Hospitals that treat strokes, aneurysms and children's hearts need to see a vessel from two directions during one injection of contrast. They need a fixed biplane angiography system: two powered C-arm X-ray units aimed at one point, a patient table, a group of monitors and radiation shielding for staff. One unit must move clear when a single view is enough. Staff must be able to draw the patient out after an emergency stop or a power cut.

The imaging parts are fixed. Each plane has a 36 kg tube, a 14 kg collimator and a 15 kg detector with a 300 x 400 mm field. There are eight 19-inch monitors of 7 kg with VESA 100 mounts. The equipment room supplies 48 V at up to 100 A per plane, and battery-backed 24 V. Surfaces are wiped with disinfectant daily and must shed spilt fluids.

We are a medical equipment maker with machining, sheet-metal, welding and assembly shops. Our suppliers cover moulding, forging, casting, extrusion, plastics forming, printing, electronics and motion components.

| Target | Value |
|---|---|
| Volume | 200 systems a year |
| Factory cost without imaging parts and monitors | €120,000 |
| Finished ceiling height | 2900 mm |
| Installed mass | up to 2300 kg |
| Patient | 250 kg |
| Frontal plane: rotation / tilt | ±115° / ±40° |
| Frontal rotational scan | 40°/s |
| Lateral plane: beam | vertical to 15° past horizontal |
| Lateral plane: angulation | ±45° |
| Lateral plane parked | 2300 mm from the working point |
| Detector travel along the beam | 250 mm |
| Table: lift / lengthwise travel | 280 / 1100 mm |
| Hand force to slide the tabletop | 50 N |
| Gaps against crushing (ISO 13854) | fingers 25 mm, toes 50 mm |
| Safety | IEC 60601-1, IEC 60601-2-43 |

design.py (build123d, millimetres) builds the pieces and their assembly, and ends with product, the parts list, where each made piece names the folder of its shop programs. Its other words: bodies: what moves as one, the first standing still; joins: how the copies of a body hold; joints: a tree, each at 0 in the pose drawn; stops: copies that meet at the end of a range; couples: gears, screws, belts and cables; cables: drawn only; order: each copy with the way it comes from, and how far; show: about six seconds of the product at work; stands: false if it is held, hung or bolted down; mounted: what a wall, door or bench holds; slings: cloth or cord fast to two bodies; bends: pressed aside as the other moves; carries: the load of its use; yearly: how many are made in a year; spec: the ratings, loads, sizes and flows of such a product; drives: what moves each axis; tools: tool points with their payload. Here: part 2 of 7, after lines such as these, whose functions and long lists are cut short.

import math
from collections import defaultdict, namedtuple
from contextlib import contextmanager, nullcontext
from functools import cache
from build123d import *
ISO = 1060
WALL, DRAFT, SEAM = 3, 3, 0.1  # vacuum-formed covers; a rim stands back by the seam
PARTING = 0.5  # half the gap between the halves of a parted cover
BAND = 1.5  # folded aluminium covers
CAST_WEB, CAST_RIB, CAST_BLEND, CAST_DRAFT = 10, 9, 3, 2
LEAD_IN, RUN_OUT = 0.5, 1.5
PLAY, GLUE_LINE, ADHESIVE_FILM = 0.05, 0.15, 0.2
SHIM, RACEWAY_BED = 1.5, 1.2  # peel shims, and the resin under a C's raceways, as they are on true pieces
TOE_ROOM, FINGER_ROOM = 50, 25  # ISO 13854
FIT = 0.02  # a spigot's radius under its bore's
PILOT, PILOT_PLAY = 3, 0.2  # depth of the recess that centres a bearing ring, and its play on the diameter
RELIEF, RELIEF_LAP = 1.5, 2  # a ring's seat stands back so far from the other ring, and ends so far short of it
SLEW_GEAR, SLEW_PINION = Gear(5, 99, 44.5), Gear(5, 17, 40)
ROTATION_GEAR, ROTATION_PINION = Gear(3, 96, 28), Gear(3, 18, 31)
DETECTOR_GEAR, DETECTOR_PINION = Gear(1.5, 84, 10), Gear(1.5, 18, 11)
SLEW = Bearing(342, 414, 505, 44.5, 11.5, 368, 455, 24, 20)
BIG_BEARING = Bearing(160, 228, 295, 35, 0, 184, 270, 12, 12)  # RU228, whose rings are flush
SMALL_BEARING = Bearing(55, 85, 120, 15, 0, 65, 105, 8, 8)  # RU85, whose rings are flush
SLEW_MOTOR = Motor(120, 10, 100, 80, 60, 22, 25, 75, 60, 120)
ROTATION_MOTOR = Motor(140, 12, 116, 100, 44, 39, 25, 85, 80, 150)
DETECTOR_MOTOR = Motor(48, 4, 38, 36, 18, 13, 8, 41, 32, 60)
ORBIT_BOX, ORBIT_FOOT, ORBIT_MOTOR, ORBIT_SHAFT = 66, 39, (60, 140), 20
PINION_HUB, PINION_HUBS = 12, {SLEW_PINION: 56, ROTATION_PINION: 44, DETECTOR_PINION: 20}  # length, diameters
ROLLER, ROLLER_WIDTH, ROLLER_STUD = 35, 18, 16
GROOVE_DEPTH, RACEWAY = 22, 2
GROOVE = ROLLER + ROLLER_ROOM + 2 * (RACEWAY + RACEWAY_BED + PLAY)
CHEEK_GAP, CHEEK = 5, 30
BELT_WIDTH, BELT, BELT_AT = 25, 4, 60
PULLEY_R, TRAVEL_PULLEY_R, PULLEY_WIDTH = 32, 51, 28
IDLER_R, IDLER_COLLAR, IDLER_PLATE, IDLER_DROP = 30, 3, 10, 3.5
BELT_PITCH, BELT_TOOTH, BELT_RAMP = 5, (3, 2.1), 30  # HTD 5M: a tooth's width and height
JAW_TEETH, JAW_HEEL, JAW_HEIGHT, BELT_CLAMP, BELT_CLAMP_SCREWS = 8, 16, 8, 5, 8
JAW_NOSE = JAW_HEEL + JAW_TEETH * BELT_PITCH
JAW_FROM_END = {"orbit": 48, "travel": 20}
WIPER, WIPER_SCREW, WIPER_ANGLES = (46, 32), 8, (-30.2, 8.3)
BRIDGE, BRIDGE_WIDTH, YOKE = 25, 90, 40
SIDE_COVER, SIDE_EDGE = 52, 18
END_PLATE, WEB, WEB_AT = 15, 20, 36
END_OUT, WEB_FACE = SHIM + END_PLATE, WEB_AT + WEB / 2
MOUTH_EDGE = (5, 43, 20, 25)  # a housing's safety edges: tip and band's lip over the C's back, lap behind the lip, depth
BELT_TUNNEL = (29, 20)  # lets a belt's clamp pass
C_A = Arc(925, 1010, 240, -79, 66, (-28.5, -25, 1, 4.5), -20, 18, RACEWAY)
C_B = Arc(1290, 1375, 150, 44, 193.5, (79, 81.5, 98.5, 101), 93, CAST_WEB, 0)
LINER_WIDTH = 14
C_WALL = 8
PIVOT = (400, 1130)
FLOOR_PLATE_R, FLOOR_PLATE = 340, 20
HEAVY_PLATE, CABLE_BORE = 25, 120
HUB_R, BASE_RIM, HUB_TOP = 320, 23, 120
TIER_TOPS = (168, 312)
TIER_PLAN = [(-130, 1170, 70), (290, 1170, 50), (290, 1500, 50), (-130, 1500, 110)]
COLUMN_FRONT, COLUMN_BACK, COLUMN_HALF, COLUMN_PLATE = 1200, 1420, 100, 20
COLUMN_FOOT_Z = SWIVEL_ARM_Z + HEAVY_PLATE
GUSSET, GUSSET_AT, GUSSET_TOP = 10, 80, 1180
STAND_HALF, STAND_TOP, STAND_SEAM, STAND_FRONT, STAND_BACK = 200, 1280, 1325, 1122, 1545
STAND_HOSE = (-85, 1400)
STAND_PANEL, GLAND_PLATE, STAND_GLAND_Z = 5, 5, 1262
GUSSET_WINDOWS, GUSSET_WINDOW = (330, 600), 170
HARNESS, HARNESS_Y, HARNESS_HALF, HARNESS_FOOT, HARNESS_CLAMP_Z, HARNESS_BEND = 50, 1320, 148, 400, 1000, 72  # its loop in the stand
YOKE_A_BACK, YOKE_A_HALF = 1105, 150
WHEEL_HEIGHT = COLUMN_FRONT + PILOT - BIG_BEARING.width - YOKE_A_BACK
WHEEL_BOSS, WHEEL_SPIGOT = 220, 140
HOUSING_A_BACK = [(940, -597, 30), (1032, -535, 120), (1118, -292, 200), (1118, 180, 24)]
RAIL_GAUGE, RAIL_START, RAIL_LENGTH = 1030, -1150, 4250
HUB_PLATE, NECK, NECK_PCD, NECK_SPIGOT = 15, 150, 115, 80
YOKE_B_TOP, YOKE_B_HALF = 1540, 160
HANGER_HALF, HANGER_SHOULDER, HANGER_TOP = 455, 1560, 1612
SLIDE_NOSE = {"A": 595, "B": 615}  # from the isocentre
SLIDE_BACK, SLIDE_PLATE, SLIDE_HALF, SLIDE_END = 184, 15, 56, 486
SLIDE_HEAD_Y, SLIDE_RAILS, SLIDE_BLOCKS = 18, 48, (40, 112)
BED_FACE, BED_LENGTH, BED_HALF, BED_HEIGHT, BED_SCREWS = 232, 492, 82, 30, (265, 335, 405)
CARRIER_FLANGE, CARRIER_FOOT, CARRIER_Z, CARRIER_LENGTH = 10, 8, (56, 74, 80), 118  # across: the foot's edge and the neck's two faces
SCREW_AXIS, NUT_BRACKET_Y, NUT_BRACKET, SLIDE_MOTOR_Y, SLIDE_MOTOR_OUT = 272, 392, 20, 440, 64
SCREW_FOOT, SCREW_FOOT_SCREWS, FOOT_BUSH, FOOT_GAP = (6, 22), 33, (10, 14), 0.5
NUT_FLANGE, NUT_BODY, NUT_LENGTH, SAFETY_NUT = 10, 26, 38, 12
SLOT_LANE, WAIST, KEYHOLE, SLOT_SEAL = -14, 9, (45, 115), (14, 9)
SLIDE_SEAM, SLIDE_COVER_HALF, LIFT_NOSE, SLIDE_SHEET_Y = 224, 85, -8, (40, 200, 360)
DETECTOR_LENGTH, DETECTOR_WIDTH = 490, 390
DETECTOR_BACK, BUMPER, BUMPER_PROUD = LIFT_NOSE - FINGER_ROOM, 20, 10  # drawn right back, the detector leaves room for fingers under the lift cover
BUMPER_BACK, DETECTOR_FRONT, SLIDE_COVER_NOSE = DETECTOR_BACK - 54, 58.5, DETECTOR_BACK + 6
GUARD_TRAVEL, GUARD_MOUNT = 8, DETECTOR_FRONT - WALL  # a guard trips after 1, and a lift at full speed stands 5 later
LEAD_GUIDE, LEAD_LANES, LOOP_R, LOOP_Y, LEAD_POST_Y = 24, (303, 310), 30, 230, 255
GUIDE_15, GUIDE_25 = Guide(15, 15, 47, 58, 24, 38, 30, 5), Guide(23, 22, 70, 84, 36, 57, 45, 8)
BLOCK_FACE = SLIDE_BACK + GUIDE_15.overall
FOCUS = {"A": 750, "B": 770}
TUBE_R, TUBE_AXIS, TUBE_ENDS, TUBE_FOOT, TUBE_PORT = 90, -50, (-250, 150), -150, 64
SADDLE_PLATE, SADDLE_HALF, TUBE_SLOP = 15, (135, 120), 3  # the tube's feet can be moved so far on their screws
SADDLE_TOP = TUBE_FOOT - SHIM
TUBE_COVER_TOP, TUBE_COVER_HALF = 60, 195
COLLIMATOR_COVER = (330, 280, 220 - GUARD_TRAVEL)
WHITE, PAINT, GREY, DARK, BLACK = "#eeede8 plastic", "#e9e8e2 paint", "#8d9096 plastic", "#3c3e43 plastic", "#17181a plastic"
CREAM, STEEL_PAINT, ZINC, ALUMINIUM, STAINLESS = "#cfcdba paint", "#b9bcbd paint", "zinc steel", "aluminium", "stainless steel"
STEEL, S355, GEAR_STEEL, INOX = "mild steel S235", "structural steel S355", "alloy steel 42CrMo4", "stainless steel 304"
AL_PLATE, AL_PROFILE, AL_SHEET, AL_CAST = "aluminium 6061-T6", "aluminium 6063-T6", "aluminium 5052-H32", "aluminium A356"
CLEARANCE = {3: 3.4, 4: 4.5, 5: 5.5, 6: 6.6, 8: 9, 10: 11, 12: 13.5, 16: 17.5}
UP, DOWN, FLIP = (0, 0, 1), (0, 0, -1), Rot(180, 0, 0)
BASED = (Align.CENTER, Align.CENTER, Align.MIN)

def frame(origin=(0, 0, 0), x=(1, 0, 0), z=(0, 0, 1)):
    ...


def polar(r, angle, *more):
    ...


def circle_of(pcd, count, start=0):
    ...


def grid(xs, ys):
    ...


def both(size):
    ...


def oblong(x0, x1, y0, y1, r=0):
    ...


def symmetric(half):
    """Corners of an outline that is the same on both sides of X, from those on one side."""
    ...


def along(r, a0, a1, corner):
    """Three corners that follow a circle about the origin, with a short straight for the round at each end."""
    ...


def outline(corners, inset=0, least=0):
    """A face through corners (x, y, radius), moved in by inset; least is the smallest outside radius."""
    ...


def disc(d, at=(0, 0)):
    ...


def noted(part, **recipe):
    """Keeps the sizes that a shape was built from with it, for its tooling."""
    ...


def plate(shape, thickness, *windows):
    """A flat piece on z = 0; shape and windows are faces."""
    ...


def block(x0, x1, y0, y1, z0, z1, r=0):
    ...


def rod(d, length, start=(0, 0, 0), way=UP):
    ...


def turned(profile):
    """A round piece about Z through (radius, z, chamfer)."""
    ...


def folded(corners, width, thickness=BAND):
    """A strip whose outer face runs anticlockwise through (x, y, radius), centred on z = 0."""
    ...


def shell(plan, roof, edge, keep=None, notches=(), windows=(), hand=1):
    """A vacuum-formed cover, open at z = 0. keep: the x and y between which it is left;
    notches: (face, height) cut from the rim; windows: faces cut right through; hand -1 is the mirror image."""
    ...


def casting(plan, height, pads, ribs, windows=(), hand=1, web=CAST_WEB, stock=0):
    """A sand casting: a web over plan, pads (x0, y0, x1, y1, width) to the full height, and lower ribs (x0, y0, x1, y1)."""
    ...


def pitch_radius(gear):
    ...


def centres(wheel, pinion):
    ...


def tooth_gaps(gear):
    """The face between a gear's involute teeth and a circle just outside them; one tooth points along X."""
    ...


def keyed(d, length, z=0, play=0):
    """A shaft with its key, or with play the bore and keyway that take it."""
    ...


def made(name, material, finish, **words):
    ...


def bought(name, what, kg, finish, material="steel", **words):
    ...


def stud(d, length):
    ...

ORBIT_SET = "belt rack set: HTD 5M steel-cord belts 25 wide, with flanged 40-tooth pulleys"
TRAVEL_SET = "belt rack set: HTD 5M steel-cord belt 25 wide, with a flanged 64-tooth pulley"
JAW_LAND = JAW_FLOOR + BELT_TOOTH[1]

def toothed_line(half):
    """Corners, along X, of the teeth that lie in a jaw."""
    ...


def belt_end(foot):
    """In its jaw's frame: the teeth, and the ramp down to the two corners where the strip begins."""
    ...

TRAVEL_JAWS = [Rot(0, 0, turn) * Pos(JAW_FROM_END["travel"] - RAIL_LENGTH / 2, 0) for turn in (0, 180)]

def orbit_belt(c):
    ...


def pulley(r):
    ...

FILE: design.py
@bought("Ceiling belt", ORBIT_SET, 0.42, BLACK, "TPU")
def make_ceiling_belt():
    return orbit_belt(C_B)


@bought("Orbit pulley", ORBIT_SET, 0.22, ALUMINIUM, "aluminium")
def make_orbit_pulley():
    return pulley(PULLEY_R)


@bought("Travel belt", TRAVEL_SET, 0.5, BLACK, "TPU")
def make_travel_belt():
    ramp = JAW_NOSE + BELT_RAMP
    with BuildPart() as part:
        add(block(*both(RAIL_LENGTH / 2 - JAW_FROM_END["travel"] - ramp), *both(BELT_WIDTH / 2), 0, BELT))
        add([jaw * belt_end([(ramp, 0), (ramp, BELT)]) for jaw in TRAVEL_JAWS])
    return part.part


@bought("Travel pulley", TRAVEL_SET, 0.55, ALUMINIUM, "aluminium")
def make_travel_pulley():
    return pulley(TRAVEL_PULLEY_R)


# ---------------------------------------------------------------- Gears
def toothed(blank, gear, z, bore=None):
    with BuildPart() as part:
        add(blank)
        extrude(Pos(0, 0, z) * tooth_gaps(gear), gear.face, dir=UP, mode=Mode.SUBTRACT)
        if bore:
            add(keyed(bore, z + gear.face, play=True), mode=Mode.SUBTRACT)
    return noted(part.part, **blank.recipe, gear=gear, z=z, bore=bore)


def pinion(gear, bore):
    top, tip, hub = PINION_HUB + gear.face, pitch_radius(gear) + gear.module, PINION_HUBS[gear]
    blank = turned([(bore / 2, 0, LEAD_IN), (hub / 2, 0, LEAD_IN), (hub / 2, PINION_HUB), (tip, PINION_HUB), (tip, top), (bore / 2, top, LEAD_IN)])
    return toothed(blank, gear, PINION_HUB, bore)


def wheel(gear, bearing, bore, boss, spigot, height):
    """A hollow wheel that is centred in the bearing's inner ring below z = 0 and centres what it carries at height."""
    tip, pilot, land, z = pitch_radius(gear) + gear.module, bearing.bore / 2 - FIT, bearing.race / 2 - RELIEF_LAP, 3
    blank = turned([(bore / 2, -6, 1), (pilot, -6, LEAD_IN), (pilot, 0), (land, 0), (land, z), (tip, z), (tip, z + gear.face), (boss / 2, z + gear.face),
                    (boss / 2, height, LEAD_IN), (spigot / 2 - FIT, height), (spigot / 2 - FIT, height + 6, LEAD_IN), (bore / 2, height + 6, 1)])
    return toothed(noted(blank, **blank.recipe, spigots=[(pilot, -6, 0), (spigot / 2 - FIT, height, height + 6)]), gear, z)


@made("Slewing pinion", GEAR_STEEL, "blackened steel")
def make_slewing_pinion():
    return pinion(SLEW_PINION, SLEW_MOTOR.shaft)


@made("Rotation pinion", GEAR_STEEL, "blackened steel")
def make_rotation_pinion():
    return pinion(ROTATION_PINION, ROTATION_MOTOR.shaft)


@made("Detector pinion", GEAR_STEEL, "blackened steel")
def make_detector_pinion():
    return pinion(DETECTOR_PINION, DETECTOR_MOTOR.shaft)


@made("Rotation wheel", GEAR_STEEL, "blackened steel")
def make_rotation_wheel():
    return wheel(ROTATION_GEAR, BIG_BEARING, CABLE_BORE, WHEEL_BOSS, WHEEL_SPIGOT, WHEEL_HEIGHT)


DETECTOR_WHEEL_Y = SLIDE_HEAD_Y + PILOT - SMALL_BEARING.width
DETECTOR_BOSS, DETECTOR_SPIGOT = 80, 52


@made("Detector wheel", "aluminium 7075-T6", "dark grey aluminium")
def make_detector_wheel():
    return wheel(DETECTOR_GEAR, SMALL_BEARING, 40, DETECTOR_BOSS, DETECTOR_SPIGOT, DETECTOR_WHEEL_Y - BUMPER_BACK)


# ---------------------------------------------------------------- Floor stand
def about_pivot(corners):
    return [(c[0] - PIVOT[0], c[1] - PIVOT[1], *c[2:]) for c in corners]


@made("Stand floor plate", STEEL, "#6f8796 paint")
def make_stand_floor_plate():
    anchors = [disc(CLEARANCE[16], at) for at in circle_of(2 * FLOOR_PLATE_R - 100, 6, 10)]  # M16 floor anchors
    return plate(disc(2 * FLOOR_PLATE_R), FLOOR_PLATE, disc(CABLE_BORE), *anchors)


@made("Swivel arm", S355, STEEL_PAINT)
def make_swivel_arm():
    ring = SLEW.race / 2 + 8
    plan = [(ring, -ring, ring - 5), (ring, ring, ring - 5), (-110, ring, 5), (-150, 315, 20), (-510, 315, 45), (-510, 60, 60), (-ring, 60, 30), (-ring, -ring, ring - 5)]
    return plate(outline(plan), HEAVY_PLATE, disc(CABLE_BORE))


@made("Column foot", S355, STEEL_PAINT)
def make_column_foot():
    return plate(outline(oblong(*both(COLUMN_HALF), COLUMN_FRONT - 8, COLUMN_BACK + 8, 6)), COLUMN_PLATE)


@made("Column front", S355, STEEL_PAINT)
def make_column_front():  # X is the height
    head = BIG_BEARING.outside / 2 + 15
    half = [(COLUMN_FOOT_Z + COLUMN_PLATE, COLUMN_HALF), (640, COLUMN_HALF, 100), (860, head, 100), (ISO + head + 10, head, 60)]
    return plate(outline(symmetric(half)), COLUMN_PLATE, disc(CABLE_BORE, (ISO, 0)))


@made("Column gusset", S355, STEEL_PAINT)
def make_column_gusset():  # X is the height
    front = COLUMN_FRONT + COLUMN_PLATE
    windows = [outline(oblong(z, z + GUSSET_WINDOW, front + 55, COLUMN_BACK - 55, 30)) for z in GUSSET_WINDOWS]
    return plate(outline(oblong(COLUMN_FOOT_Z + COLUMN_PLATE, GUSSET_TOP, front, COLUMN_BACK)), GUSSET, *windows, disc(HOSE_HOLE, (ISO, HARNESS_Y)))


@made("Stand panel", "galvanised steel DX51D", ZINC)
def make_stand_panel():  # X is the height
    motor = ISO - centres(ROTATION_GEAR, ROTATION_PINION)
    return plate(outline(oblong(590, 1130, -150, 150, 10)), STAND_PANEL, outline(oblong(motor - 105, motor + 62, -62, 62, 10)))


@made("Stand gland plate", STEEL, PAINT)
def make_stand_gland_plate():  # it holds the hose and closes the rear cover's notch from below
    x, y = STAND_HOSE
    return plate(outline(oblong(x - 55, GUSSET_AT + 20, COLUMN_FRONT + 38, y + 48, 12)), GLAND_PLATE, disc(GLAND_BORE, STAND_HOSE))


@bought("Harness clamp", "rubber-lined steel clamp for a bundle of 50, stud M10", 0.12, ZINC, threads=stud(10, GUSSET))
def make_harness_clamp():  # the bundle runs along X
    out = HARNESS_HALF - GUSSET_AT - GUSSET
    with BuildPart() as part:
        add(turned([(0, -GUSSET), (5, -GUSSET, 0.6), (5, 0), (10, 0), (10, out - HARNESS / 2 - 1), (0, out - HARNESS / 2 - 1)]))
        add(rod(HARNESS + 8, 24, (-12, 0, out), (1, 0, 0)))
        add(rod(HARNESS, 24, (-12, 0, out), (1, 0, 0)), mode=Mode.SUBTRACT)
    return part.part


@made("Hub cover", "ABS", "#c9cbcb plastic")
def make_hub_cover():
    return shell(oblong(*both(HUB_R), *both(HUB_R), HUB_R - 1), HUB_TOP - BASE_RIM, 45, windows=[outline(about_pivot(TIER_PLAN), -2)])


@made("Lower tier", "ABS", "#b4b6b8 plastic")
def make_lower_tier():
    return shell(about_pivot(TIER_PLAN), TIER_TOPS[0] - BASE_RIM, 10, notches=[(disc(2 * HUB_R - 30), 93)],
                 windows=[outline(about_pivot([(-106, 1188, 20), (236, 1188, 12), (236, 1395, 12), (262, 1395, 12), (262, 1476, 30), (-30, 1476, 12), (-106, 1436, 12)]))])


def upper_tier(ys):
    """Half of it, parted in line with the stand's seam; with both off, the swivel's motor lies open."""
    return shell(about_pivot(TIER_PLAN), TIER_TOPS[1] - TIER_TOPS[0] - 2, 10, (*both(1000), *(y - PIVOT[1] for y in ys)), windows=[outline(about_pivot(oblong(-106, 106, 1188, 1434, 20)))])


@made("Upper tier front", "ABS", WHITE)
def make_upper_tier_front():
    return upper_tier((0, STAND_SEAM - PARTING))


@made("Upper tier rear", "ABS", WHITE)
def make_upper_tier_rear():
    return upper_tier((STAND_SEAM + PARTING, 2000))


STAND_PLAN = symmetric([(150, STAND_HALF - 45, 60), (520, STAND_HALF, 400), (STAND_TOP, STAND_HALF, 60)])  # X is the height
STAND_KEEP = (TIER_TOPS[1] + 3, STAND_TOP + 1, *both(STAND_HALF + 1))


def stand_front_cover(hand):
    """It comes off sideways from behind the C."""
    return shell(STAND_PLAN, STAND_SEAM - STAND_FRONT, 45, (*STAND_KEEP[:2], PARTING, STAND_KEEP[3]), windows=[disc(WHEEL_BOSS + 14, (ISO, 0))], hand=hand)


@made("Stand front cover right", "ABS", WHITE)
def make_stand_front_cover_right():
    return stand_front_cover(1)


@made("Stand front cover left", "ABS", WHITE)
def make_stand_front_cover_left():
    return stand_front_cover(-1)


@made("Stand rear cover", "ABS", WHITE)
def make_stand_rear_cover():  # its top is notched, so that it comes off past the hose
    deep, (x, y), half = STAND_BACK - STAND_SEAM, STAND_HOSE, GLAND_HOLE / 2 + PARTING
    notch = outline(oblong(STAND_TOP - 35, STAND_TOP + 25, x - half, x + half, 11))
    return shell(STAND_PLAN, [(100, 60), (500, deep, 200), (STAND_TOP + 50, deep)], 45, STAND_KEEP, [(notch, y - STAND_SEAM)])


# ---------------------------------------------------------------- The Cs and their roller housings
def track_radius(c):
    return (c.inner + c.outer) / 2


def c_section(c):
    """Outline and cells of the extrusion, about its middle: X is radial, Y across."""
    deep, half, groove = (c.outer - c.inner) / 2, c.width / 2, GROOVE / 2
    floor = half - GROOVE_DEPTH - (c.liner and c.liner + RACEWAY_BED)
    flank = [(-deep, half), (-groove, half), (-groove, floor), (groove, floor), (groove, half), (deep, half)]
    room, count = floor - C_WALL, round(c.width / 110)
    edges = [-room - C_WALL / 2 + k * (2 * room + C_WALL) / (2 * count - 1) for k in range(2 * count)]
    cells = [oblong(*both(deep - C_WALL), a + C_WALL / 2, b - C_WALL / 2) for a, b in zip(edges, edges[1:])]
    return symmetric(flank), [[p[:2] for p in cell] for cell in cells]


def c_profile(c):
    rim, cells = c_section(c)
    with BuildPart() as part:
        section = Face(outline(rim).outer_wire(), [outline(cell).outer_wire() for cell in cells])
        revolve(Plane.XZ * Pos(track_radius(c), 0) * section, Axis.Z, c.end - c.start)
    return part.part


def raceway_radius(c, side):
    """A gauge ring presses the strips into filled epoxy and holds them while it sets; that bed takes up a groove that is bent 1 out of true."""
    return track_radius(c) + side * ((GROOVE - RACEWAY) / 2 - RACEWAY_BED)


def raceway_section(side):
    """Radial and across; side 0 lies on the groove's floor."""
    return (RACEWAY, ROLLER_WIDTH) if side else (LINER_WIDTH, RACEWAY)


def raceway(c, side):
    r, (radial, across) = raceway_radius(c, side), raceway_section(side)
    with BuildPart() as part:
        revolve(Plane.XZ * outline(oblong(r - radial / 2, r + radial / 2, *both(across / 2))), Axis.Z, c.end - c.start)
    return part.part


@made("Floor C", AL_PROFILE, PAINT)
def make_floor_c():
    return c_profile(C_A)


@made("Ceiling C", AL_PROFILE, PAINT)
def make_ceiling_c():
    return c_profile(C_B)


@made("Floor inner raceway", "spring steel", "steel")
def make_floor_inner_raceway():
    return raceway(C_A, -1)


@made("Floor outer raceway", "spring steel", "steel")
def make_floor_outer_raceway():
    return raceway(C_A, 1)


@made("Floor side raceway", "spring steel", "steel")
def make_floor_side_raceway():
    return raceway(C_A, 0)


@made("Ceiling inner raceway", "spring steel", "steel")
def make_ceiling_inner_raceway():
    return raceway(C_B, -1)


@made("Ceiling outer raceway", "spring steel", "steel")
def make_ceiling_outer_raceway():
    return raceway(C_B, 1)


RESIN = "metal-filled epoxy bedding resin, poured"


def raceway_bed(c, section):
    """section lies about the middle of the C's raceways: radial, and across toward the groove's mouth."""
    with BuildPart() as part:
        revolve(Plane.XZ * Pos(track_radius(c), 0) * outline(section), Axis.Z, c.end - c.start)
    return part.part


BED_SIDES = (GROOVE / 2 - RACEWAY_BED + GLUE_LINE, GROOVE / 2 - GLUE_LINE)


@bought("Floor raceway bed", RESIN, 0.2, DARK, "epoxy")
def make_floor_raceway_bed():  # under all three strips of a groove
    (inside, outside), lip, liner = BED_SIDES, ROLLER_WIDTH / 2, -GROOVE_DEPTH / 2 - C_A.liner
    half = [(inside, liner - GLUE_LINE), (inside, lip), (outside, lip), (outside, liner - RACEWAY_BED + GLUE_LINE)]
    return raceway_bed(C_A, [*half, *((-r, z) for r, z in half[::-1])])


@bought("Ceiling inner raceway bed", RESIN, 0.1, DARK, "epoxy")
def make_ceiling_inner_raceway_bed():
    return raceway_bed(C_B, oblong(*(-r for r in BED_SIDES), *both(ROLLER_WIDTH / 2)))


@bought("Ceiling outer raceway bed", RESIN, 0.1, DARK, "epoxy")
def make_ceiling_outer_raceway_bed():
    return raceway_bed(C_B, oblong(*BED_SIDES, *both(ROLLER_WIDTH / 2)))


@made("Belt jaw", AL_PLATE, ALUMINIUM)
def make_belt_jaw():  # takes eight teeth of an HTD 5M belt; its screws lie behind the belt's end
    top = [(JAW_HEEL, JAW_HEIGHT), (JAW_HEEL, JAW_LAND), *toothed_line(BELT_TOOTH[0] / 2), (JAW_NOSE, JAW_LAND)]
    with BuildPart() as part:
        extrude(Plane.XZ * outline([(JAW_NOSE, 0), (-JAW_HEEL, 0), (-JAW_HEEL, JAW_HEIGHT), *top]), BELT_WIDTH / 2, both=True)
    return part.part


@made("Belt clamp", STEEL, ZINC)
def make_belt_clamp():  # keeps the belt's teeth in the jaw
    return plate(outline(oblong(-JAW_HEEL, JAW_NOSE, *both(BELT_WIDTH / 2), 3)), BELT_CLAMP)


@bought("Track wiper", "track wiper for a groove of 36: polyurethane on a core with a brass insert", 0.05, DARK, "PA6")
def make_track_wiper():  # fills the groove at the housing's mouth, keeps fingers from the rollers and is the C's end buffer
    with BuildPart() as part:
        add(block(-WIPER_SCREW, WIPER[0] - WIPER_SCREW, *both(WIPER[1] / 2), 0, CHEEK_GAP + GROOVE_DEPTH - 1, 3))
        add(block(WIPER_SCREW, WIPER[0], *both(WIPER[1]), 0, CHEEK_GAP - 1), mode=Mode.SUBTRACT)  # its nose passes under the cover's rim
    return part.part


@made("Idler plate", STEEL, ZINC)
def make_idler_plate():
    return plate(outline(oblong(-28, 25, -82, 82, 12)), IDLER_PLATE, disc(ORBIT_SHAFT + 10))


def pulley_radius(c):
    return c.outer + BELT + PULLEY_R


def bridge_frame(c):
    """On the bridge's inner face: Z radial, X along the C."""
    return frame(polar(pulley_radius(c) + ORBIT_FOOT, c.drive, 0), polar(1, c.drive + 90, 0), polar(1, c.drive, 0))


def bridge_screws(c, angle):
    return [tuple((Rot(0, 0, angle) * Pos(pulley_radius(c) + ORBIT_FOOT + BRIDGE / 2, t)).position)[:2] for t in both(28)]


def cheek(c, plan, yoke_screws, drives, hand=1):
    rollers = [polar(track_radius(c), a) for a in c.rollers]
    bridges = [bridge_screws(c, a) for a in drives]
    pads = [(*rollers[0], *rollers[1], 38), (*rollers[2], *rollers[3], 38), (*yoke_screws[0], *yoke_screws[-1], 28), *((*p, *q, 26) for p, q in bridges)]
    middle = polar(track_radius(c), sum(c.rollers) / 4)
    ribs = [(*rollers[1], *middle), (*middle, *rollers[2]), (*rollers[1], *yoke_screws[0]), (*rollers[2], *yoke_screws[-1])]
    return casting(plan, CHEEK, pads, ribs, hand=hand, web=c.web)


YOKE_A_SCREWS = grid([YOKE_A_BACK - YOKE / 2], (-120, -40, 40, 120))
YOKE_B_SCREWS = grid((130, 45, -45, -130), [YOKE_B_TOP - YOKE / 2])
CHEEK_A = [*along(C_A.inner + 5, 9, -31.5, 15), (925, -575, 25), (1030, -515, 100), (1108, -285, 200), (1108, 160, 15)]
CHEEK_B = [*along(C_B.inner + 5, 106, 74, 15), *((s * (HANGER_HALF - 6), y, 30) for s, y in ((1, 1400), (1, YOKE_B_TOP + 3), (-1, YOKE_B_TOP + 3), (-1, 1400)))]


@made("Floor cheek left", AL_CAST, ALUMINIUM)
def make_floor_cheek_left():
    return cheek(C_A, CHEEK_A, YOKE_A_SCREWS, [C_A.drive])


@made("Floor cheek right", AL_CAST, ALUMINIUM)
def make_floor_cheek_right():
    return cheek(C_A, CHEEK_A, YOKE_A_SCREWS, [C_A.drive], hand=-1)


@made("Ceiling cheek", AL_CAST, ALUMINIUM)
def make_ceiling_cheek():
    return cheek(C_B, CHEEK_B, YOKE_B_SCREWS, [C_B.drive, 180 - C_B.drive])


def between_cheeks(c, half, thickness):
    return plate(outline(oblong(*both(half), *both(c.width / 2 + CHEEK_GAP))), thickness)


@made("Floor yoke", AL_PLATE, ALUMINIUM)
def make_floor_yoke():
    return between_cheeks(C_A, YOKE_A_HALF, YOKE)


@made("Ceiling yoke", AL_PLATE, ALUMINIUM)
def make_ceiling_yoke():
    return between_cheeks(C_B, YOKE_B_HALF, YOKE)


@made("Floor drive bridge", AL_PLATE, ALUMINIUM)
def make_floor_drive_bridge():
    return between_cheeks(C_A, BRIDGE_WIDTH / 2, BRIDGE)


@made("Ceiling drive bridge", AL_PLATE, ALUMINIUM)
def make_ceiling_drive_bridge():
    return between_cheeks(C_B, BRIDGE_WIDTH / 2, BRIDGE)


@made("Hose bridge", AL_PLATE, ALUMINIUM)
def make_hose_bridge():
    return between_cheeks(C_B, 55, BRIDGE)


GLAND, GLAND_SPIGOT = (104, 8, 84), 84  # flange, its thickness, screw square


@bought("Hose gland", "flanged conduit gland with locking clip, for a hose of 80", 0.25, WHITE, "PA6")
def make_hose_gland():
    spigot = GLAND_SPIGOT / 2 - 0.2
    with BuildPart() as part:
        add(plate(outline(oblong(*both(GLAND[0] / 2), *both(GLAND[0] / 2), 10)), GLAND[1], disc(90)))
        add(turned([(36, -20), (spigot, -20, 1), (spigot, 0), (GLAND_BARREL / 2, 0), (GLAND_BARREL / 2, 34, 3), (40, 34), (40, 4), (36, 4)]))
    return part.part


# For the hoses of 70: flange, its thickness, half the screw pattern, barrel and its height. They stand on the frame and pass through the covers.
SMALL_GLAND, SMALL_GLAND_FLANGE, SMALL_GLAND_SCREWS, SMALL_GLAND_BARREL = (104, 88), 5, (42, 34), (82, 30)
GLAND_BORE, GLAND_HOLE, GLAND_BARREL = 64, SMALL_GLAND_BARREL[0] + 2, 96


@bought("Small hose gland", "flanged conduit gland with locking clip, for a hose of 70", 0.12, WHITE, "PA6")
def make_small_hose_gland():
    (length, width), (d, high) = SMALL_GLAND, SMALL_GLAND_BARREL
    with BuildPart() as part:
        add(plate(outline(oblong(*both(length / 2), *both(width / 2), 10)), SMALL_GLAND_FLANGE, disc(GLAND_BORE)))
        add(turned([(35, SMALL_GLAND_FLANGE), (d / 2, SMALL_GLAND_FLANGE), (d / 2, high, 3), (35, high)]))
    return part.part


HOUSING_A_PLAN = [*along(C_A.inner - 7, 11.3, -32.4, 24), *HOUSING_A_BACK]  # at both ends of the orbit 25 is left for fingers
HANGER_SIDE = [(HANGER_HALF, HANGER_SHOULDER, 24), (300, HANGER_SHOULDER, 30), (230, HANGER_TOP, 30)]
HANGER_PLAN = [*along(C_B.inner - 7, 110.7, 69.3, 24), *HANGER_SIDE, *((-x, y, r) for x, y, r in HANGER_SIDE[::-1])]
HOUSING_HOSE, HANGER_HOSE, BAND_HOSE, HOSE_HOLE, CABLE_WAY = (1036, 0), (-88, 1538), 1473, 76, 56
GLAND_DROP = {C_A: 40, C_B: 41}  # from a cheek's inner face to its gland, whose flange lies just under the cover


@made("Housing cover left", "ABS", WHITE)
def make_housing_cover_left():
    return shell(HOUSING_A_PLAN, SIDE_COVER, SIDE_EDGE, windows=[disc(GLAND_HOLE, HOUSING_HOSE)])


@made("Housing cover right", "ABS", WHITE)
def make_housing_cover_right():
    return shell(HOUSING_A_PLAN, SIDE_COVER, SIDE_EDGE, hand=-1)


def housing_band():
    (x0, y0, _), (x1, y1, _), (x2, y2, _), (x3, y3, _) = HOUSING_A_BACK
    lip, foot, top = C_A.outer + MOUTH_EDGE[1], math.degrees(math.atan2(y0 + 3, x0)), y3 - 2
    return [polar(lip, foot), (x0, y0 + 3, 30), (x1 - 2, y1 + 2, 120), (x2 - 2, y2, 200), (x3 - 2, top, 24), (math.sqrt(lip ** 2 - top ** 2), top)]


@made("Housing band", AL_SHEET, PAINT)
def make_housing_band():
    return folded(housing_band(), C_A.width + 5)


@bought("Mouth edge", "pressure-sensitive safety edge 24 V, break contact, 245 long, its lip notched for the belts", 0.25, "#7f838b rubber", "EPDM rubber")
def make_mouth_edge():
    """X runs out along the band's lip from its end, Y into the housing. It fills the mouth, and gives 12 where the orbit needs 9 to stop.
    Over a belt a slot of 29 x 16 stays open, which lets no finger further than 120."""
    tip, lip, lap, deep = MOUTH_EDGE
    back, (wide, high) = BAND + GLUE_LINE, BELT_TUNNEL
    with BuildPart() as part:
        extrude(outline([(tip - lip, 0, 2), (-PARTING, 0), (-PARTING, back), (lap, back), (lap, deep, 3), (high - lip, deep, 6), (tip - lip, 6, 2)]), (C_A.width + 5) / 2, dir=UP, both=True)
        add([block(-lip, high - lip, -1, deep + 1, z - wide / 2, z + wide / 2) for z in both(BELT_AT)], mode=Mode.SUBTRACT)
    return part.part


@made("Hanger front cover", "ABS", WHITE)
def make_hanger_front_cover():
    return shell(HANGER_PLAN, SIDE_COVER, SIDE_EDGE, windows=[disc(GLAND_HOLE, HANGER_HOSE)])


@made("Hanger rear cover", "ABS", WHITE)
def make_hanger_rear_cover():
    return shell(HANGER_PLAN, SIDE_COVER, SIDE_EDGE)


def hanger_band():
    corners = [(HANGER_HALF - 2, 1320), *((x - 2 * (x == HANGER_HALF), y - 2, r) for x, y, r in HANGER_SIDE), (NECK / 2 + 6, HANGER_TOP - 2)]
    return folded(corners, C_B.width + 5)


@made("Hanger band", AL_SHEET, PAINT)
def make_hanger_band():
    return hanger_band()


@made("Hanger hose band", AL_SHEET, PAINT)
def make_hanger_hose_band():
    return hanger_band()


# ---------------------------------------------------------------- End brackets
# The beams are brought to one isocentre on a phantom. Shims under an end plate's four screws tilt its bracket by up to 0.9 deg, which is 15 at the
# ceiling focus, where a sawn end and a weldment stray 11. Then the tube is moved up to 3 on its oversize holes, and shims under its feet and under
# the slide's bed square beam and detector. One layer of a foot shim moves the beam 0.3 on the detector.
def end_frame(c, angle):
    """On an end face of the C: X radial, Z away from the C."""
    return frame(polar(track_radius(c), angle, 0), polar(1, angle, 0), polar(1, angle + (90 if angle == c.end else -90), 0))


def off_end(c, angle, r, out=END_OUT):
    """A point in the plane of the C, at radius r and so far beyond that end."""
    (x, y), (dx, dy) = polar(r, angle), polar(out, angle + (90 if angle == c.end else -90))
    return (x + dx, y + dy)


def to_slide(plane, point):
    x, y = point
    return (x, y - SLIDE_NOSE["A"]) if plane == "A" else (-y, -x - SLIDE_NOSE["B"])


def end_plate(c):
    """Its window passes the high-voltage plugs, 40 across, whose split ring nuts go on afterwards."""
    return plate(outline(oblong(*both((c.outer - c.inner) / 2), *both(c.width / 2), 3)), END_PLATE, outline(oblong(-32, 32, -24, 24, 15)))


@made("Floor end plate", AL_PLATE, PAINT)
def make_floor_end_plate():
    return end_plate(C_A)


@made("Ceiling end plate", AL_PLATE, PAINT)
def make_ceiling_end_plate():
    return end_plate(C_B)


def saddle_under(plane):
    return FOCUS[plane] - SADDLE_TOP + SADDLE_PLATE

@made("Floor tube web", AL_PLATE, PAINT)
def make_floor_tube_web():
    top, half = -saddle_under("A"), SADDLE_HALF[0]
    return plate(outline([off_end(C_A, C_A.start, 935), off_end(C_A, C_A.start, 988), (-half, top - 40, 10), (-half, top), (half + 12, top)]), WEB)


# At the end of the ceiling C's orbit its tube arm lies level over the floor, and before that its nose sweeps past it. The tray's back is flat beside the arm
# and an arc about the isocentre toward the nose, so that it and its screws' heads leave room for toes all the way
TUBE_TRAY_BACK = ISO - TOE_ROOM - 3
TUBE_ARM_BACK, TUBE_ARM_FRONT = TUBE_TRAY_BACK - WALL, 926
TUBE_COVER_BACK, TUBE_ARM_NECK, TUBE_NECK_SCREW = {"A": 132, "B": 60}, 30, 852  # the trays' depth; the cover's height beside the arm
TUBE_NECK_SEAT = TUBE_ARM_BACK - TUBE_COVER_BACK["B"] - TUBE_ARM_NECK + 2 * WALL


@made("Ceiling tube web", AL_PLATE, PAINT)
def make_ceiling_tube_web():
    seat, half = saddle_under("B"), SADDLE_HALF[0]
    return plate(outline([off_end(C_B, C_B.start, 1297), off_end(C_B, C_B.start, 1366), (TUBE_ARM_BACK, 915, 20), (TUBE_ARM_BACK, 0, 200), (TUBE_ARM_BACK - 14, -half, 10), (seat, -half),
                          (seat, half + 10, 20), (TUBE_ARM_FRONT, half + 60, 20), (TUBE_ARM_FRONT, 810, 20), (TUBE_NECK_SEAT, 830, 20), (TUBE_NECK_SEAT, 866, 4), (seat, 872, 8)]), WEB)


BED_BACK = BED_FACE + BED_HEIGHT
WEB_EDGE = BED_BACK + SHIM


@made("Floor detector web", AL_PLATE, PAINT)
def make_floor_detector_web():
    root = [to_slide("A", off_end(C_A, C_A.end, r)) for r in (932, 1003)]
    return plate(outline([(WEB_EDGE, 245), (340, 245, 20), *root, (335, 425, 20), (WEB_EDGE, 425)]), WEB)


@made("Ceiling detector web", AL_PLATE, PAINT)
def make_ceiling_detector_web():
    root = [to_slide("B", off_end(C_B, C_B.end, r)) for r in (1368, 1297)]
    return plate(outline([(WEB_EDGE, 245), (340, 245, 20), (430, 405, 100), (400, 580, 200), (362, 701, 8), *root, (295, 545, 100), (BED_BACK + 14, 500, 30), (BED_BACK + 14, 425), (WEB_EDGE, 425)]), WEB,
                 disc(CABLE_WAY + 4, LIFT_HOSE["B"][::-1]))


LIFT_GLAND_Z, LIFT_GLAND_TURN, LIFT_GLAND_POSTS = {"A": 90, "B": 68}, 60, grid([322], (262, 335))


def lift_gland(plane):
    """Beside the slide's bed, with Z outward."""
    (y, x), z = LIFT_HOSE[plane], LIFT_GLAND_Z[plane]
    return Pos(x, y, z) * Rot(0, 0, LIFT_GLAND_TURN) if plane == "A" else Pos(x, y, -z) * FLIP


@made("Lift gland plate", STEEL, ZINC)
def make_lift_gland_plate():
    (length, width), (x, y) = SMALL_GLAND, LIFT_GLAND_POSTS[-1]
    head = [(*point(lift_gland("A"), (u * length / 2, v * width / 2, 0))[:2], 10) for u, v in ((1, 1), (-1, 1), (-1, -1), (1, -1))]
    return plate(outline([*head, (x + 22, 240, 30), (x + 22, y + 14, 12), (x - 22, y + 14, 12), (x - 22, 230, 30)]), GLAND_PLATE, disc(GLAND_BORE, LIFT_HOSE["A"][::-1]))


@made("Tube saddle", AL_PLATE, PAINT)
def make_tube_saddle():
    return plate(outline(oblong(*both(SADDLE_HALF[0]), *both(SADDLE_HALF[1]), 12)), SADDLE_PLATE)


# ---------------------------------------------------------------- Tube end
# On the tube's end: high voltage, coolant in and out, anode drive, earth stud; diameter and place about its axis
TUBE_SOCKETS = [(42, -34, 0), (42, 34, 0), (16, -24, -45), (16, 24, -45), (20, -24, 45), (8, 24, 45)]


@bought("X-ray tube", "X-ray tube assembly 125 kV 100 kW, lead-lined, with its oil-to-water heat exchanger and thermal switch", 36, "#b8b09a paint")
def make_x_ray_tube():
    length = TUBE_ENDS[1] - TUBE_ENDS[0]
    housing = turned([(0, 0), (TUBE_R, 0, 12), (TUBE_R, length - 10, 12), (0, length - 10)])
    with BuildPart() as part:
        add(frame((TUBE_ENDS[0], 0, TUBE_AXIS), (0, 1, 0), (1, 0, 0)) * housing)
        add(block(-128, 128, -118, 118, TUBE_FOOT, TUBE_FOOT + 14, 10))
        add(block(-100, 100, -50, 50, TUBE_FOOT, TUBE_AXIS))
        add(block(-92, 92, -92, 92, TUBE_AXIS + 45, TUBE_COVER_TOP - WALL, 12))
        add(rod(130, TUBE_PORT))
        for d, y, z in TUBE_SOCKETS:
            add(rod(d, 20, (TUBE_ENDS[1] - 20, y, TUBE_AXIS + z), (1, 0, 0)))
        add(rod(44, 12, (0, 0, TUBE_PORT), DOWN), mode=Mode.SUBTRACT)
    return part.part


COLLIMATOR = "collimator with lead blades, copper filters and a geared servo motor 24 V, 12 N m, that turns it"
COLLIMATOR_BASE, COLLIMATOR_HEAD = 20, 174


@bought("Collimator base", COLLIMATOR, 3, DARK)
def make_collimator_base():
    with BuildPart() as part:
        add(block(-120, 120, -100, 100, 0, COLLIMATOR_BASE, 15))
        Cylinder(40, COLLIMATOR_BASE + 15, align=BASED)
        Cylinder(22, COLLIMATOR_BASE + 15, align=BASED, mode=Mode.SUBTRACT)
    return part.part


@bought("Collimator head", COLLIMATOR, 11, ZINC)
def make_collimator_head():
    with BuildPart() as part:
        add(turned([(40 + PLAY, 0), (110, 0, 3), (110, COLLIMATOR_HEAD, 10), (22, COLLIMATOR_HEAD), (22, 16), (40 + PLAY, 16)]))
        add(block(-45, 45, -35, 35, COLLIMATOR_HEAD - 40, COLLIMATOR_HEAD), mode=Mode.SUBTRACT)
    return part.part


@bought("Dose chamber", "dose-area-product chamber 140 x 140", 0.2, "clear", "PC")
def make_dose_chamber():
    return block(-70, 70, -70, 70, 0, 8, 6)


@made("Collimator cover", "ABS", WHITE)
def make_collimator_cover():  # a collision guard: it floats on four switching mounts
    length, width, height = COLLIMATOR_COVER
    return shell(oblong(*both(length / 2), *both(width / 2), 55), height, 40)


TUBE_SEAM = {"A": -130, "B": FOCUS["B"] + TUBE_COVER_BACK["B"] - TUBE_TRAY_BACK}
TUBE_NOSE = {"A": (-330, TUBE_COVER_HALF, 150), "B": (-290, TUBE_COVER_HALF, 150)}
TUBE_TRAY_SWEEP = 20  # the angle of the tray's arc
TUBE_ARM_PLAN = symmetric([TUBE_NOSE["B"], (330, TUBE_COVER_HALF, 250), (600, C_B.width / 2, 500), (1000, C_B.width / 2, 55)])
TUBE_ARM_END = 876
TUBE_ARM_KEEP = (-400, TUBE_ARM_END, -300, 300)
PORT_HOLES = [disc(136), disc(14, (140, 0))]


@made("Floor tube cover", "ABS", WHITE)
def make_floor_tube_cover():
    high = TUBE_COVER_TOP - TUBE_SEAM["A"]
    plan = symmetric([TUBE_NOSE["A"], (110, TUBE_COVER_HALF, 250), (275, 100, 60)])
    return shell(plan, [(-360, high - 36), (-200, high, 400), (170, high, 80), (300, 80)], 45, windows=PORT_HOLES)


@made("Floor tube tray", "ABS", WHITE)
def make_floor_tube_tray():
    deep = TUBE_COVER_BACK["A"]
    return shell(symmetric([TUBE_NOSE["A"], (148, TUBE_COVER_HALF, 55)]), [(-360, 66), (-120, deep, 500), (200, deep)], 45, notches=[(outline(oblong(110, 190, -54, 54, 12)), 95)])


@made("Ceiling tube cover", "ABS", WHITE)
def make_ceiling_tube_cover():
    high = TUBE_COVER_TOP - TUBE_SEAM["B"]
    return shell(TUBE_ARM_PLAN, [(-360, high - 36), (-200, high, 400), (330, high, 300), (660, TUBE_ARM_NECK, 200), (1100, TUBE_ARM_NECK)], 25, TUBE_ARM_KEEP, windows=PORT_HOLES)


@made("Ceiling tube tray", "ABS", WHITE)
def make_ceiling_tube_tray():
    deep, knee = TUBE_COVER_BACK["B"], TUBE_TRAY_BACK * math.tan(math.radians(TUBE_TRAY_SWEEP / 2))
    run, drop = polar(knee + 10, TUBE_TRAY_SWEEP)
    return shell(TUBE_ARM_PLAN, [(-knee - run, deep - drop), (-knee, deep, TUBE_TRAY_BACK), (1100, deep)], 18, TUBE_ARM_KEEP)


@made("Elbow cap", "PA12", WHITE)
def make_elbow_cap():
    back, foot = TUBE_TRAY_BACK, TUBE_ARM_END + 1
    inner, outer = (off_end(C_B, C_B.start, r, END_OUT + 0.5) for r in (C_B.inner - 8, C_B.outer + 2))
    with BuildPart() as part:
        extrude(outline([(inner[0], foot), (back, foot), (back, outer[1] - 20, 20), outer, inner]), C_B.width / 2, dir=UP, both=True)
        room = [(900, foot - 5), (back - WALL, foot - 5), (back - WALL, outer[1] - 20, 17), (outer[0] - 11, outer[1] + 35), (900, outer[1] + 35)]
        extrude(outline(room), C_B.width / 2 - WALL, dir=UP, both=True, mode=Mode.SUBTRACT)
    return part.part


# ---------------------------------------------------------------- Detector slide and detector, the same on both planes
MOTOR_EARS = grid((SLIDE_MOTOR_Y + 12, SLIDE_MOTOR_Y + 32), both(62))


CARRIER_SCREWS = grid((SLIDE_BLOCKS[0], sum(SLIDE_BLOCKS) / 2, SLIDE_BLOCKS[1]), [SLIDE_RAILS + GUIDE_15.across / 2])
BRACKET_HALF, SLOT = 21.5, (SLOT_LANE - WAIST / 2 - 1, SLOT_LANE + WAIST / 2 + 1)


@made("Slide bed", AL_CAST, PAINT)
def make_slide_bed():  # X along the beam. The nut's bracket goes in through the keyhole, which the slide always hides, and runs in the sealed slot
    (first, lane), last, foot = CARRIER_SCREWS[0], CARRIER_SCREWS[-1][0], sum(SCREW_FOOT) / 2
    pads, ribs = [], []
    for side in (-1, 1):
        pads += [(first - 10, side * lane, last + 10, side * lane, 18), (foot, side * SCREW_FOOT_SCREWS, foot + 8, side * SCREW_FOOT_SCREWS, 16)]
        pads += [(BED_SCREWS[0] - 8, side * WEB_AT, BED_SCREWS[-1] + 8, side * WEB_AT, WEB + 2), (MOTOR_EARS[0][0], side * 62, MOTOR_EARS[-1][0], side * 62, 20)]
        ribs += [(last + 10, side * lane, MOTOR_EARS[0][0], side * 62), (foot + 8, side * SCREW_FOOT_SCREWS, BED_SCREWS[0], side * WEB_AT)]
    (start, end), wide, top = KEYHOLE, BRACKET_HALF + 2, SLIDE_MOTOR_Y + 5
    keyhole = [(start, -wide, 5), (end, -wide, 20), (end + 15, SLOT[0], 20), (top, SLOT[0], 5), (top, SLOT[1], 5), (end, SLOT[1], 5), (end, wide, 5), (start, wide, 5)]
    return casting(oblong(1, BED_LENGTH, *both(BED_HALF), 10), BED_HEIGHT, pads, ribs, [outline(keyhole)])


@bought("Slot seal", "self-adhesive hollow lip seal 14 x 9, coated to slide", 0.02, "#d8d7d2 rubber", "EPDM rubber")
def make_slot_seal():  # along Z, with its lip at the origin; two meet over the bed's slot, and the nut's bracket parts them as it passes
    wide, thick = SLOT_SEAL
    return plate(outline([(0.25, 0, 3), (wide, 0), (wide, thick), (0.25, thick, 3)]), SLIDE_MOTOR_Y - KEYHOLE[1])


@made("Block carrier", AL_PROFILE, ALUMINIUM)
def make_block_carrier():  # X toward the C, Y across. It reaches round the edge of the slide's back sheet and holds two guide blocks behind it
    (toe, inside, outside), edge = CARRIER_Z, SLIDE_RAILS - GUIDE_15.block / 2
    flange, foot = BLOCK_FACE + CARRIER_FLANGE, BED_FACE - CARRIER_FOOT
    return extrusion([(BLOCK_FACE, edge), (flange, edge), (flange, inside), (foot, inside), (foot, toe), (BED_FACE, toe), (BED_FACE, outside), (BLOCK_FACE, outside)], [], CARRIER_LENGTH)


@made("Slide back sheet", AL_SHEET, PAINT)
def make_slide_back_sheet():  # closes the slide over its rails; its end never leaves the bed
    half = CARRIER_Z[1] - 1.5
    return plate(outline(symmetric([(SLIDE_COVER_NOSE + 6.5, half, 25), (NUT_BRACKET_Y - 5, half, 5)])), BAND)


@made("Screw foot", AL_PLATE, ALUMINIUM)
def make_screw_foot():  # the second load path: should the lock nut fail, the screw drops 0.5 onto it and stays keyed to its brake
    return block(0, 24, *both(SCREW_FOOT_SCREWS + 9), 0, SCREW_FOOT[1] - SCREW_FOOT[0])


SLIDE_FRONT = SLIDE_BACK - SLIDE_PLATE
SLIDE_HEAD_BACK = SLIDE_HEAD_Y + SLIDE_PLATE


@made("Slide plate", AL_PLATE, ALUMINIUM)
def make_slide_plate():
    return plate(outline(oblong(10, SLIDE_END, *both(SLIDE_HALF), 5)), SLIDE_PLATE, outline(oblong(NUT_BRACKET_Y + NUT_BRACKET + 2, NUT_BRACKET_Y + NUT_BRACKET + 36, -30, 4, 5)))


@made("Slide head", AL_PLATE, ALUMINIUM)
def make_slide_head():
    return plate(outline(symmetric([(-70, 70, 69), (40, 70, 100), (SLIDE_FRONT, 50)])), SLIDE_PLATE, disc(44))


@made("Slide gusset", AL_PLATE, ALUMINIUM)
def make_slide_gusset():
    return plate(outline([(94, SLIDE_HEAD_BACK), (SLIDE_FRONT, SLIDE_HEAD_BACK), (SLIDE_FRONT, 195), (SLIDE_FRONT - 12, 195), (94, SLIDE_HEAD_BACK + 12)]), 10)


WAIST_SIDES, WAIST_ENDS = (-SLOT_LANE - WAIST / 2, -SLOT_LANE + WAIST / 2), (BED_FACE - SLOT_SEAL[1] - 5, BED_FACE + CAST_WEB + 3)


@made("Nut bracket", S355, ZINC)
def make_nut_bracket():  # it rests on the nut's flange; its waist passes the bed's slot and takes 160 MPa at the rated 1500 N
    (inner, outer), (root, head), end = WAIST_SIDES, WAIST_ENDS, SCREW_AXIS + 27
    plan = [(SLIDE_BACK, outer), (head, outer, 10), (head + 10, BRACKET_HALF, 10), (end, BRACKET_HALF, 14), (end, -BRACKET_HALF, 14), (head, -BRACKET_HALF, 14),
            (head, inner, 4), (root, inner, 4), (root, -outer, 10), (SLIDE_BACK, -outer)]
    return plate(outline(plan), NUT_BRACKET, disc(NUT_BODY + 0.5, (SCREW_AXIS, 0)))


@made("Lead guide", "PA12", DARK)
def make_lead_guide():  # holds the detector's two leads on the nut bracket, through the bed's slot and past the screw
    start, end, nut = SLIDE_BACK + 4, SCREW_AXIS + 12, NUT_LENGTH - NUT_FLANGE - NUT_BRACKET + 1
    with BuildPart() as part:
        add(block(start, end, -SLOT_LANE - 4, -SLOT_LANE + 4, 0, LEAD_GUIDE))
        add(block(start, WAIST_ENDS[0], -8, -SLOT_LANE, 0, 6))
        add([rod(NUT_BODY + 2, nut, (SCREW_AXIS, 0, 0)), block(start, end, -SLOT_LANE - 3, -SLOT_LANE + 3, LEAD_GUIDE - 13, LEAD_GUIDE)], mode=Mode.SUBTRACT)
    return part.part


# The covers of the slide are drawn with X along the beam and Y toward the C.
SWOOP = [(SLIDE_COVER_NOSE, 300), (SLIDE_COVER_NOSE, -95), (65, -95, 50), (200, 55, 250), (510, 127), (510, 300)]
FLOOR_LIFT = [(LIFT_NOSE, 120), (LIFT_NOSE, 306, 60), (155, 400, 300), (355, 415, 200), (505, 372, 60), (505, 120)]
CEILING_LIFT = [(LIFT_NOSE, SLIDE_SEAM + 2), (LIFT_NOSE, 338, 50), (45, 398, 150), (190, 456, 400), (395, 470, 400), (585, 425, 300), (733, 372), (755, 62), (540, 153), (522, SLIDE_SEAM + 2, 20)]
LIFT_HALF, FLOOR_LIFT_EDGE = {"A": 119.5, "B": 111}, 45
LIFT_COVER_SCREWS, LIFT_ROOT_SCREW = grid((275, 355), [282]), (655, 349)
LIFT_HOSE = {"A": (110, 305), "B": (515, 350)}


def slide_cover(hand):
    return shell(SWOOP, SLIDE_COVER_HALF, 36, (-100, 600, -200, SLIDE_SEAM - 2), notches=[(outline(oblong(SLIDE_COVER_NOSE - 28, SLIDE_COVER_NOSE + 22, *both(DETECTOR_BOSS / 2 + 3), 12)), DETECTOR_BOSS / 2 + 3)], hand=hand)


@made("Slide cover right", "ABS", WHITE)
def make_slide_cover_right():
    return slide_cover(1)


@made("Slide cover left", "ABS", WHITE)
def make_slide_cover_left():
    return slide_cover(-1)


def round_the_c(plane, c, inner, outer, back):
    """The window that a lift cover leaves for the C, its end plate and their screws."""
    corners = [off_end(c, c.end, c.inner - 3, END_OUT + 13), off_end(c, c.end, outer, END_OUT + 13), off_end(c, c.end, outer, -back), off_end(c, c.end, inner, -back), off_end(c, c.end, c.inner - 3, -back / 4)]
    return outline([(*to_slide(plane, p)[::-1], r) for p, r in zip(corners, (11, 11, 11, 11, 500))])


def floor_lift_cover(hand):
    hose = [disc(GLAND_HOLE, LIFT_HOSE["A"])] * (hand < 0)
    return shell(FLOOR_LIFT, LIFT_HALF["A"], FLOOR_LIFT_EDGE, (-100, 600, SLIDE_SEAM + 2, 500), windows=[round_the_c("A", C_A, C_A.inner - 12, C_A.outer + 20, 120), *hose], hand=hand)


def ceiling_lift_cover(hand):
    roof = [(-60, LIFT_HALF["B"]), (410, LIFT_HALF["B"], 300), (625, C_B.width / 2, 300), (820, C_B.width / 2)]
    hose = [disc(GLAND_BARREL + 2, LIFT_HOSE["B"])] * (hand > 0)
    return shell(CEILING_LIFT, roof, 30, notches=[(outline(oblong(LIFT_NOSE + 4, BED_LENGTH + 8, 200, BED_FACE + 14, 11)), BED_HALF + 3)],
                 windows=[round_the_c("B", C_B, C_B.inner - 40, C_B.outer + 50, 320), *hose], hand=hand)


@made("Floor lift cover right", "ABS", WHITE)
def make_floor_lift_cover_right():
    return floor_lift_cover(1)


@made("Floor lift cover left", "ABS", WHITE)
def make_floor_lift_cover_left():
    return floor_lift_cover(-1)


@made("Lift cover step", "ABS", WHITE)
def make_lift_cover_step():
    """Glued into each half of the floor plane's lift cover, it closes the step down to the slide cover."""
    left, right, top = FLOOR_LIFT[0][0], FLOOR_LIFT[-1][0], LIFT_HALF["A"]
    lean = top * math.tan(math.radians(DRAFT))
    section = outline([(left, 0), (right, 0), (right - lean, top, FLOOR_LIFT_EDGE), (left + lean, top, FLOOR_LIFT_EDGE)], WALL + GLUE_LINE)
    return plate(section, WALL, outline(oblong(left, right, 0, SLIDE_COVER_HALF + 1)))


@made("Ceiling lift cover front", "ABS", WHITE)
def make_ceiling_lift_cover_front():
    return ceiling_lift_cover(1)


@made("Ceiling lift cover rear", "ABS", WHITE)
def make_ceiling_lift_cover_rear():
    return ceiling_lift_cover(-1)


DETECTOR_PLAN = oblong(*both(DETECTOR_LENGTH / 2), *both(DETECTOR_WIDTH / 2), 28)
PANEL, PANEL_THICK, PANEL_EAR, PANEL_SCREWS = (212, 165), 38, 8, grid(both(222), both(60))
GRID, GRID_THICK, GRID_FRAME, GRID_SLOT = (206, 156), 3, 5, (37.5, 50)  # half sizes; the slot in the front shell
GRID_SLOT_PLAN, GRID_SLOT_ROUND = (DETECTOR_LENGTH / 2 - 13, DETECTOR_LENGTH / 2 + 40, *both(GRID[1] + 7)), 20
CARRIER_INSET, DETECTOR_MOUNTS = 6, grid(both(170), both(173.5))


@made("Detector carrier", AL_PLATE, ALUMINIUM)
def make_detector_carrier():
    windows = [outline(oblong(*sorted((sx * 45, sx * 175)), *sorted((sy * 30, sy * 128)), 20)) for sx, sy in grid(both(1), both(1))]
    return plate(outline(DETECTOR_PLAN, CARRIER_INSET), BUMPER, *windows)


@bought("Detector bumper", "pressure-sensitive safety edge 24 V, closed ring, break contact", 0.3, "#7f838b rubber", "EPDM rubber")
def make_detector_bumper():  # the front shell's rim dips into its groove; it stands 10 proud, and at 25 deg/s the detector stands 7 after a touch
    with BuildPart() as part:
        add(plate(outline(DETECTOR_PLAN, -BUMPER_PROUD), BUMPER, outline(DETECTOR_PLAN, CARRIER_INSET)))
        extrude(Pos(0, 0, BUMPER) * outline(DETECTOR_PLAN, -1), GUARD_TRAVEL + 1, dir=DOWN, mode=Mode.SUBTRACT)
    return part.part


GUARD = "switching guard mount 24 V: sprung plunger, 12 N, 8 of travel, break contact after 1"
GUARD_BODY, GUARD_COLLAR = 40, (31, 34)


@bought("Guard mount", GUARD, 0.03, DARK, threads=stud(5, 8))
def make_guard_mount():
    floor, roof = GUARD_COLLAR[0] - GUARD_TRAVEL, GUARD_COLLAR[1]
    return turned([(0, -8), (2.5, -8, 0.5), (2.5, 0), (7, 0), (7, GUARD_BODY, 1), (4.5 + PLAY, GUARD_BODY), (4.5 + PLAY, roof), (5.5 + PLAY, roof), (5.5 + PLAY, floor), (0, floor)])


@bought("Guard plunger", GUARD, 0.01, "steel")
def make_guard_plunger():
    low, high = GUARD_COLLAR
    return turned([(0, low), (5.5, low), (5.5, high), (4.5, high), (4.5, GUARD_MOUNT), (0, GUARD_MOUNT)])


@made("Detector back shell", "ABS", WHITE)
def make_detector_back_shell():
    return shell(DETECTOR_PLAN, DETECTOR_BACK - BUMPER_BACK, 14, windows=[disc(DETECTOR_BOSS + 6)])


@made("Detector front shell", "ABS", WHITE)
def make_detector_front_shell():  # a collision guard: it floats on four switching mounts
    whole = shell(DETECTOR_PLAN, DETECTOR_FRONT, 14)
    with BuildPart() as part:
        add(whole)
        add(block(*GRID_SLOT_PLAN, *GRID_SLOT, GRID_SLOT_ROUND), mode=Mode.SUBTRACT)
    return noted(part.part, **whole.recipe)


@bought("Flat detector", "amorphous-silicon flat detector 300 x 400, 154 um, with mounting ears", 15, DARK, "aluminium")
def make_flat_detector():  # all its holes lie outside the field
    with BuildPart() as part:
        add(block(*both(PANEL[0]), *both(PANEL[1]), 0, PANEL_THICK, 8))
        add([block(x - 12, x + 12, y - 15, y + 15, 0, PANEL_EAR, 1) for x, y in PANEL_SCREWS])
        Cylinder(45, 12, align=BASED, mode=Mode.SUBTRACT)
    return part.part


GRID_UNIT = "slide-in anti-scatter grid 300 x 400, lead strips between carbon faces, in a frame with a sprung ball catch"
GRID_END = DETECTOR_LENGTH / 2 - 1


@bought("Grid frame", GRID_UNIT, 0.15, DARK, "aluminium")
def make_grid_frame():
    with BuildPart() as part:
        add(block(*both(PANEL[0]), *both(PANEL[1]), 0, GRID_FRAME, 2))
        add(block(-GRID[0], PANEL[0], *both(GRID[1] + 0.2), 0, GRID_THICK + 0.4), mode=Mode.SUBTRACT)
        add(block(4 - GRID[0], PANEL[0], *both(GRID[1] - 4), 0, GRID_FRAME), mode=Mode.SUBTRACT)
    return part.part


@bought("Scatter grid", GRID_UNIT, 1, BLACK, "phenolic laminate")
def make_scatter_grid():  # it is pulled out by hand through the front shell's slot
    return block(-GRID[0], GRID_END, *both(GRID[1]), 0.2, GRID_THICK + 0.2)


@bought("Key pad", "self-adhesive membrane key pad, five keys", 0.01, DARK, "PC")
def make_key_pad():
    with BuildPart() as part:
        add(block(-62, 66, -3, 3, 0, 0.5))
        with BuildSketch():
            with Locations(*grid([-56], both(9))):
                SlotOverall(36, 15)
            with Locations((-10, 0)):
                SlotOverall(40, 18)
            with Locations((40, 0)):
                Circle(7)
            with Locations((64, 0)):
                SlotOverall(33, 15, rotation=90)
        extrude(amount=1.5)
    return part.part


@bought("Grid latch", "grip bar of the scatter grid", 0.03, BLACK, "PC")
def make_grid_latch():  # it closes the slot
    return block(*both(GRID[1] + 6), GRID_SLOT[0] - 0.5, GRID_SLOT[1] + 0.5, 0, 4, 3)


# ---------------------------------------------------------------- Electrics
BOARD, BOARD_HOLES = (140, 100, 1.6), grid((-65, 0, 65), both(45))
MODULE_BOARD, MODULE_BOARD_HOLES = (70, 56, 1.6), grid(both(30), both(23))
AMPLIFIER_TOP, FUSE_BLOCK_TOP, FUSE_BLOCK_AT = 58, 34, -92


@made("Interface board", "FR4", "green")
def make_interface_board():
    return plate(outline(oblong(*both(BOARD[0] / 2), *both(BOARD[1] / 2), 2)), BOARD[2])


@made("Module board", "FR4", "green")
def make_module_board():
    return plate(outline(oblong(*both(MODULE_BOARD[0] / 2), *both(MODULE_BOARD[1] / 2), 2)), MODULE_BOARD[2])


@bought("Servo amplifier", "servo amplifier 48 V 20 A, 40 A peak, CAN, with brake output, quick stop and two-channel safe torque off", 0.6, "#2e4a6b paint", "aluminium")
def make_servo_amplifier():
    with BuildPart() as part:
        add(block(-72, 72, -20, 20, 0, 3, 3))
        add(block(-58, 58, -20, 20, 0, AMPLIFIER_TOP - 8))
        for x in (-40, 0):  # supply and bus sockets
            add(block(x - 13, x + 13, -7, 7, AMPLIFIER_TOP - 8, AMPLIFIER_TOP))
        add(block(27, 58, -9, 9, AMPLIFIER_TOP - 8, AMPLIFIER_TOP + 10))  # the motor's angled plug
    return part.part


@bought("Fuse block", "distribution block 48 V 100 A with five fused ways of 25 A, slow", 0.2, DARK, "PA6")
def make_fuse_block():
    with BuildPart() as part:
        add(block(-13, 13, -76, 76, 0, 4, 3))
        add(block(-13, 13, -64, 64, 0, FUSE_BLOCK_TOP, 3))
    return part.part


@bought("Supply connector", "keyed panel connector with its plug: supply inlet 48 V 100 A and 24 V 4 A", 0.2, "#5d6166 plastic", "PA6")
def make_supply_connector():
    with BuildPart() as part:
        add(block(-43, 43, -18, 18, 0, 4, 4))
        add(block(-31, 31, -18, 18, 0, 30, 4))
    return part.part


@bought("Limit switch", "magnetic limit switch 24 V, flat, break contact, 10 mm reach", 0.04, "#d9a521 plastic", "PA6")
def make_limit_switch():
    return block(-20, 20, -13, 13, 0, 10, 2)
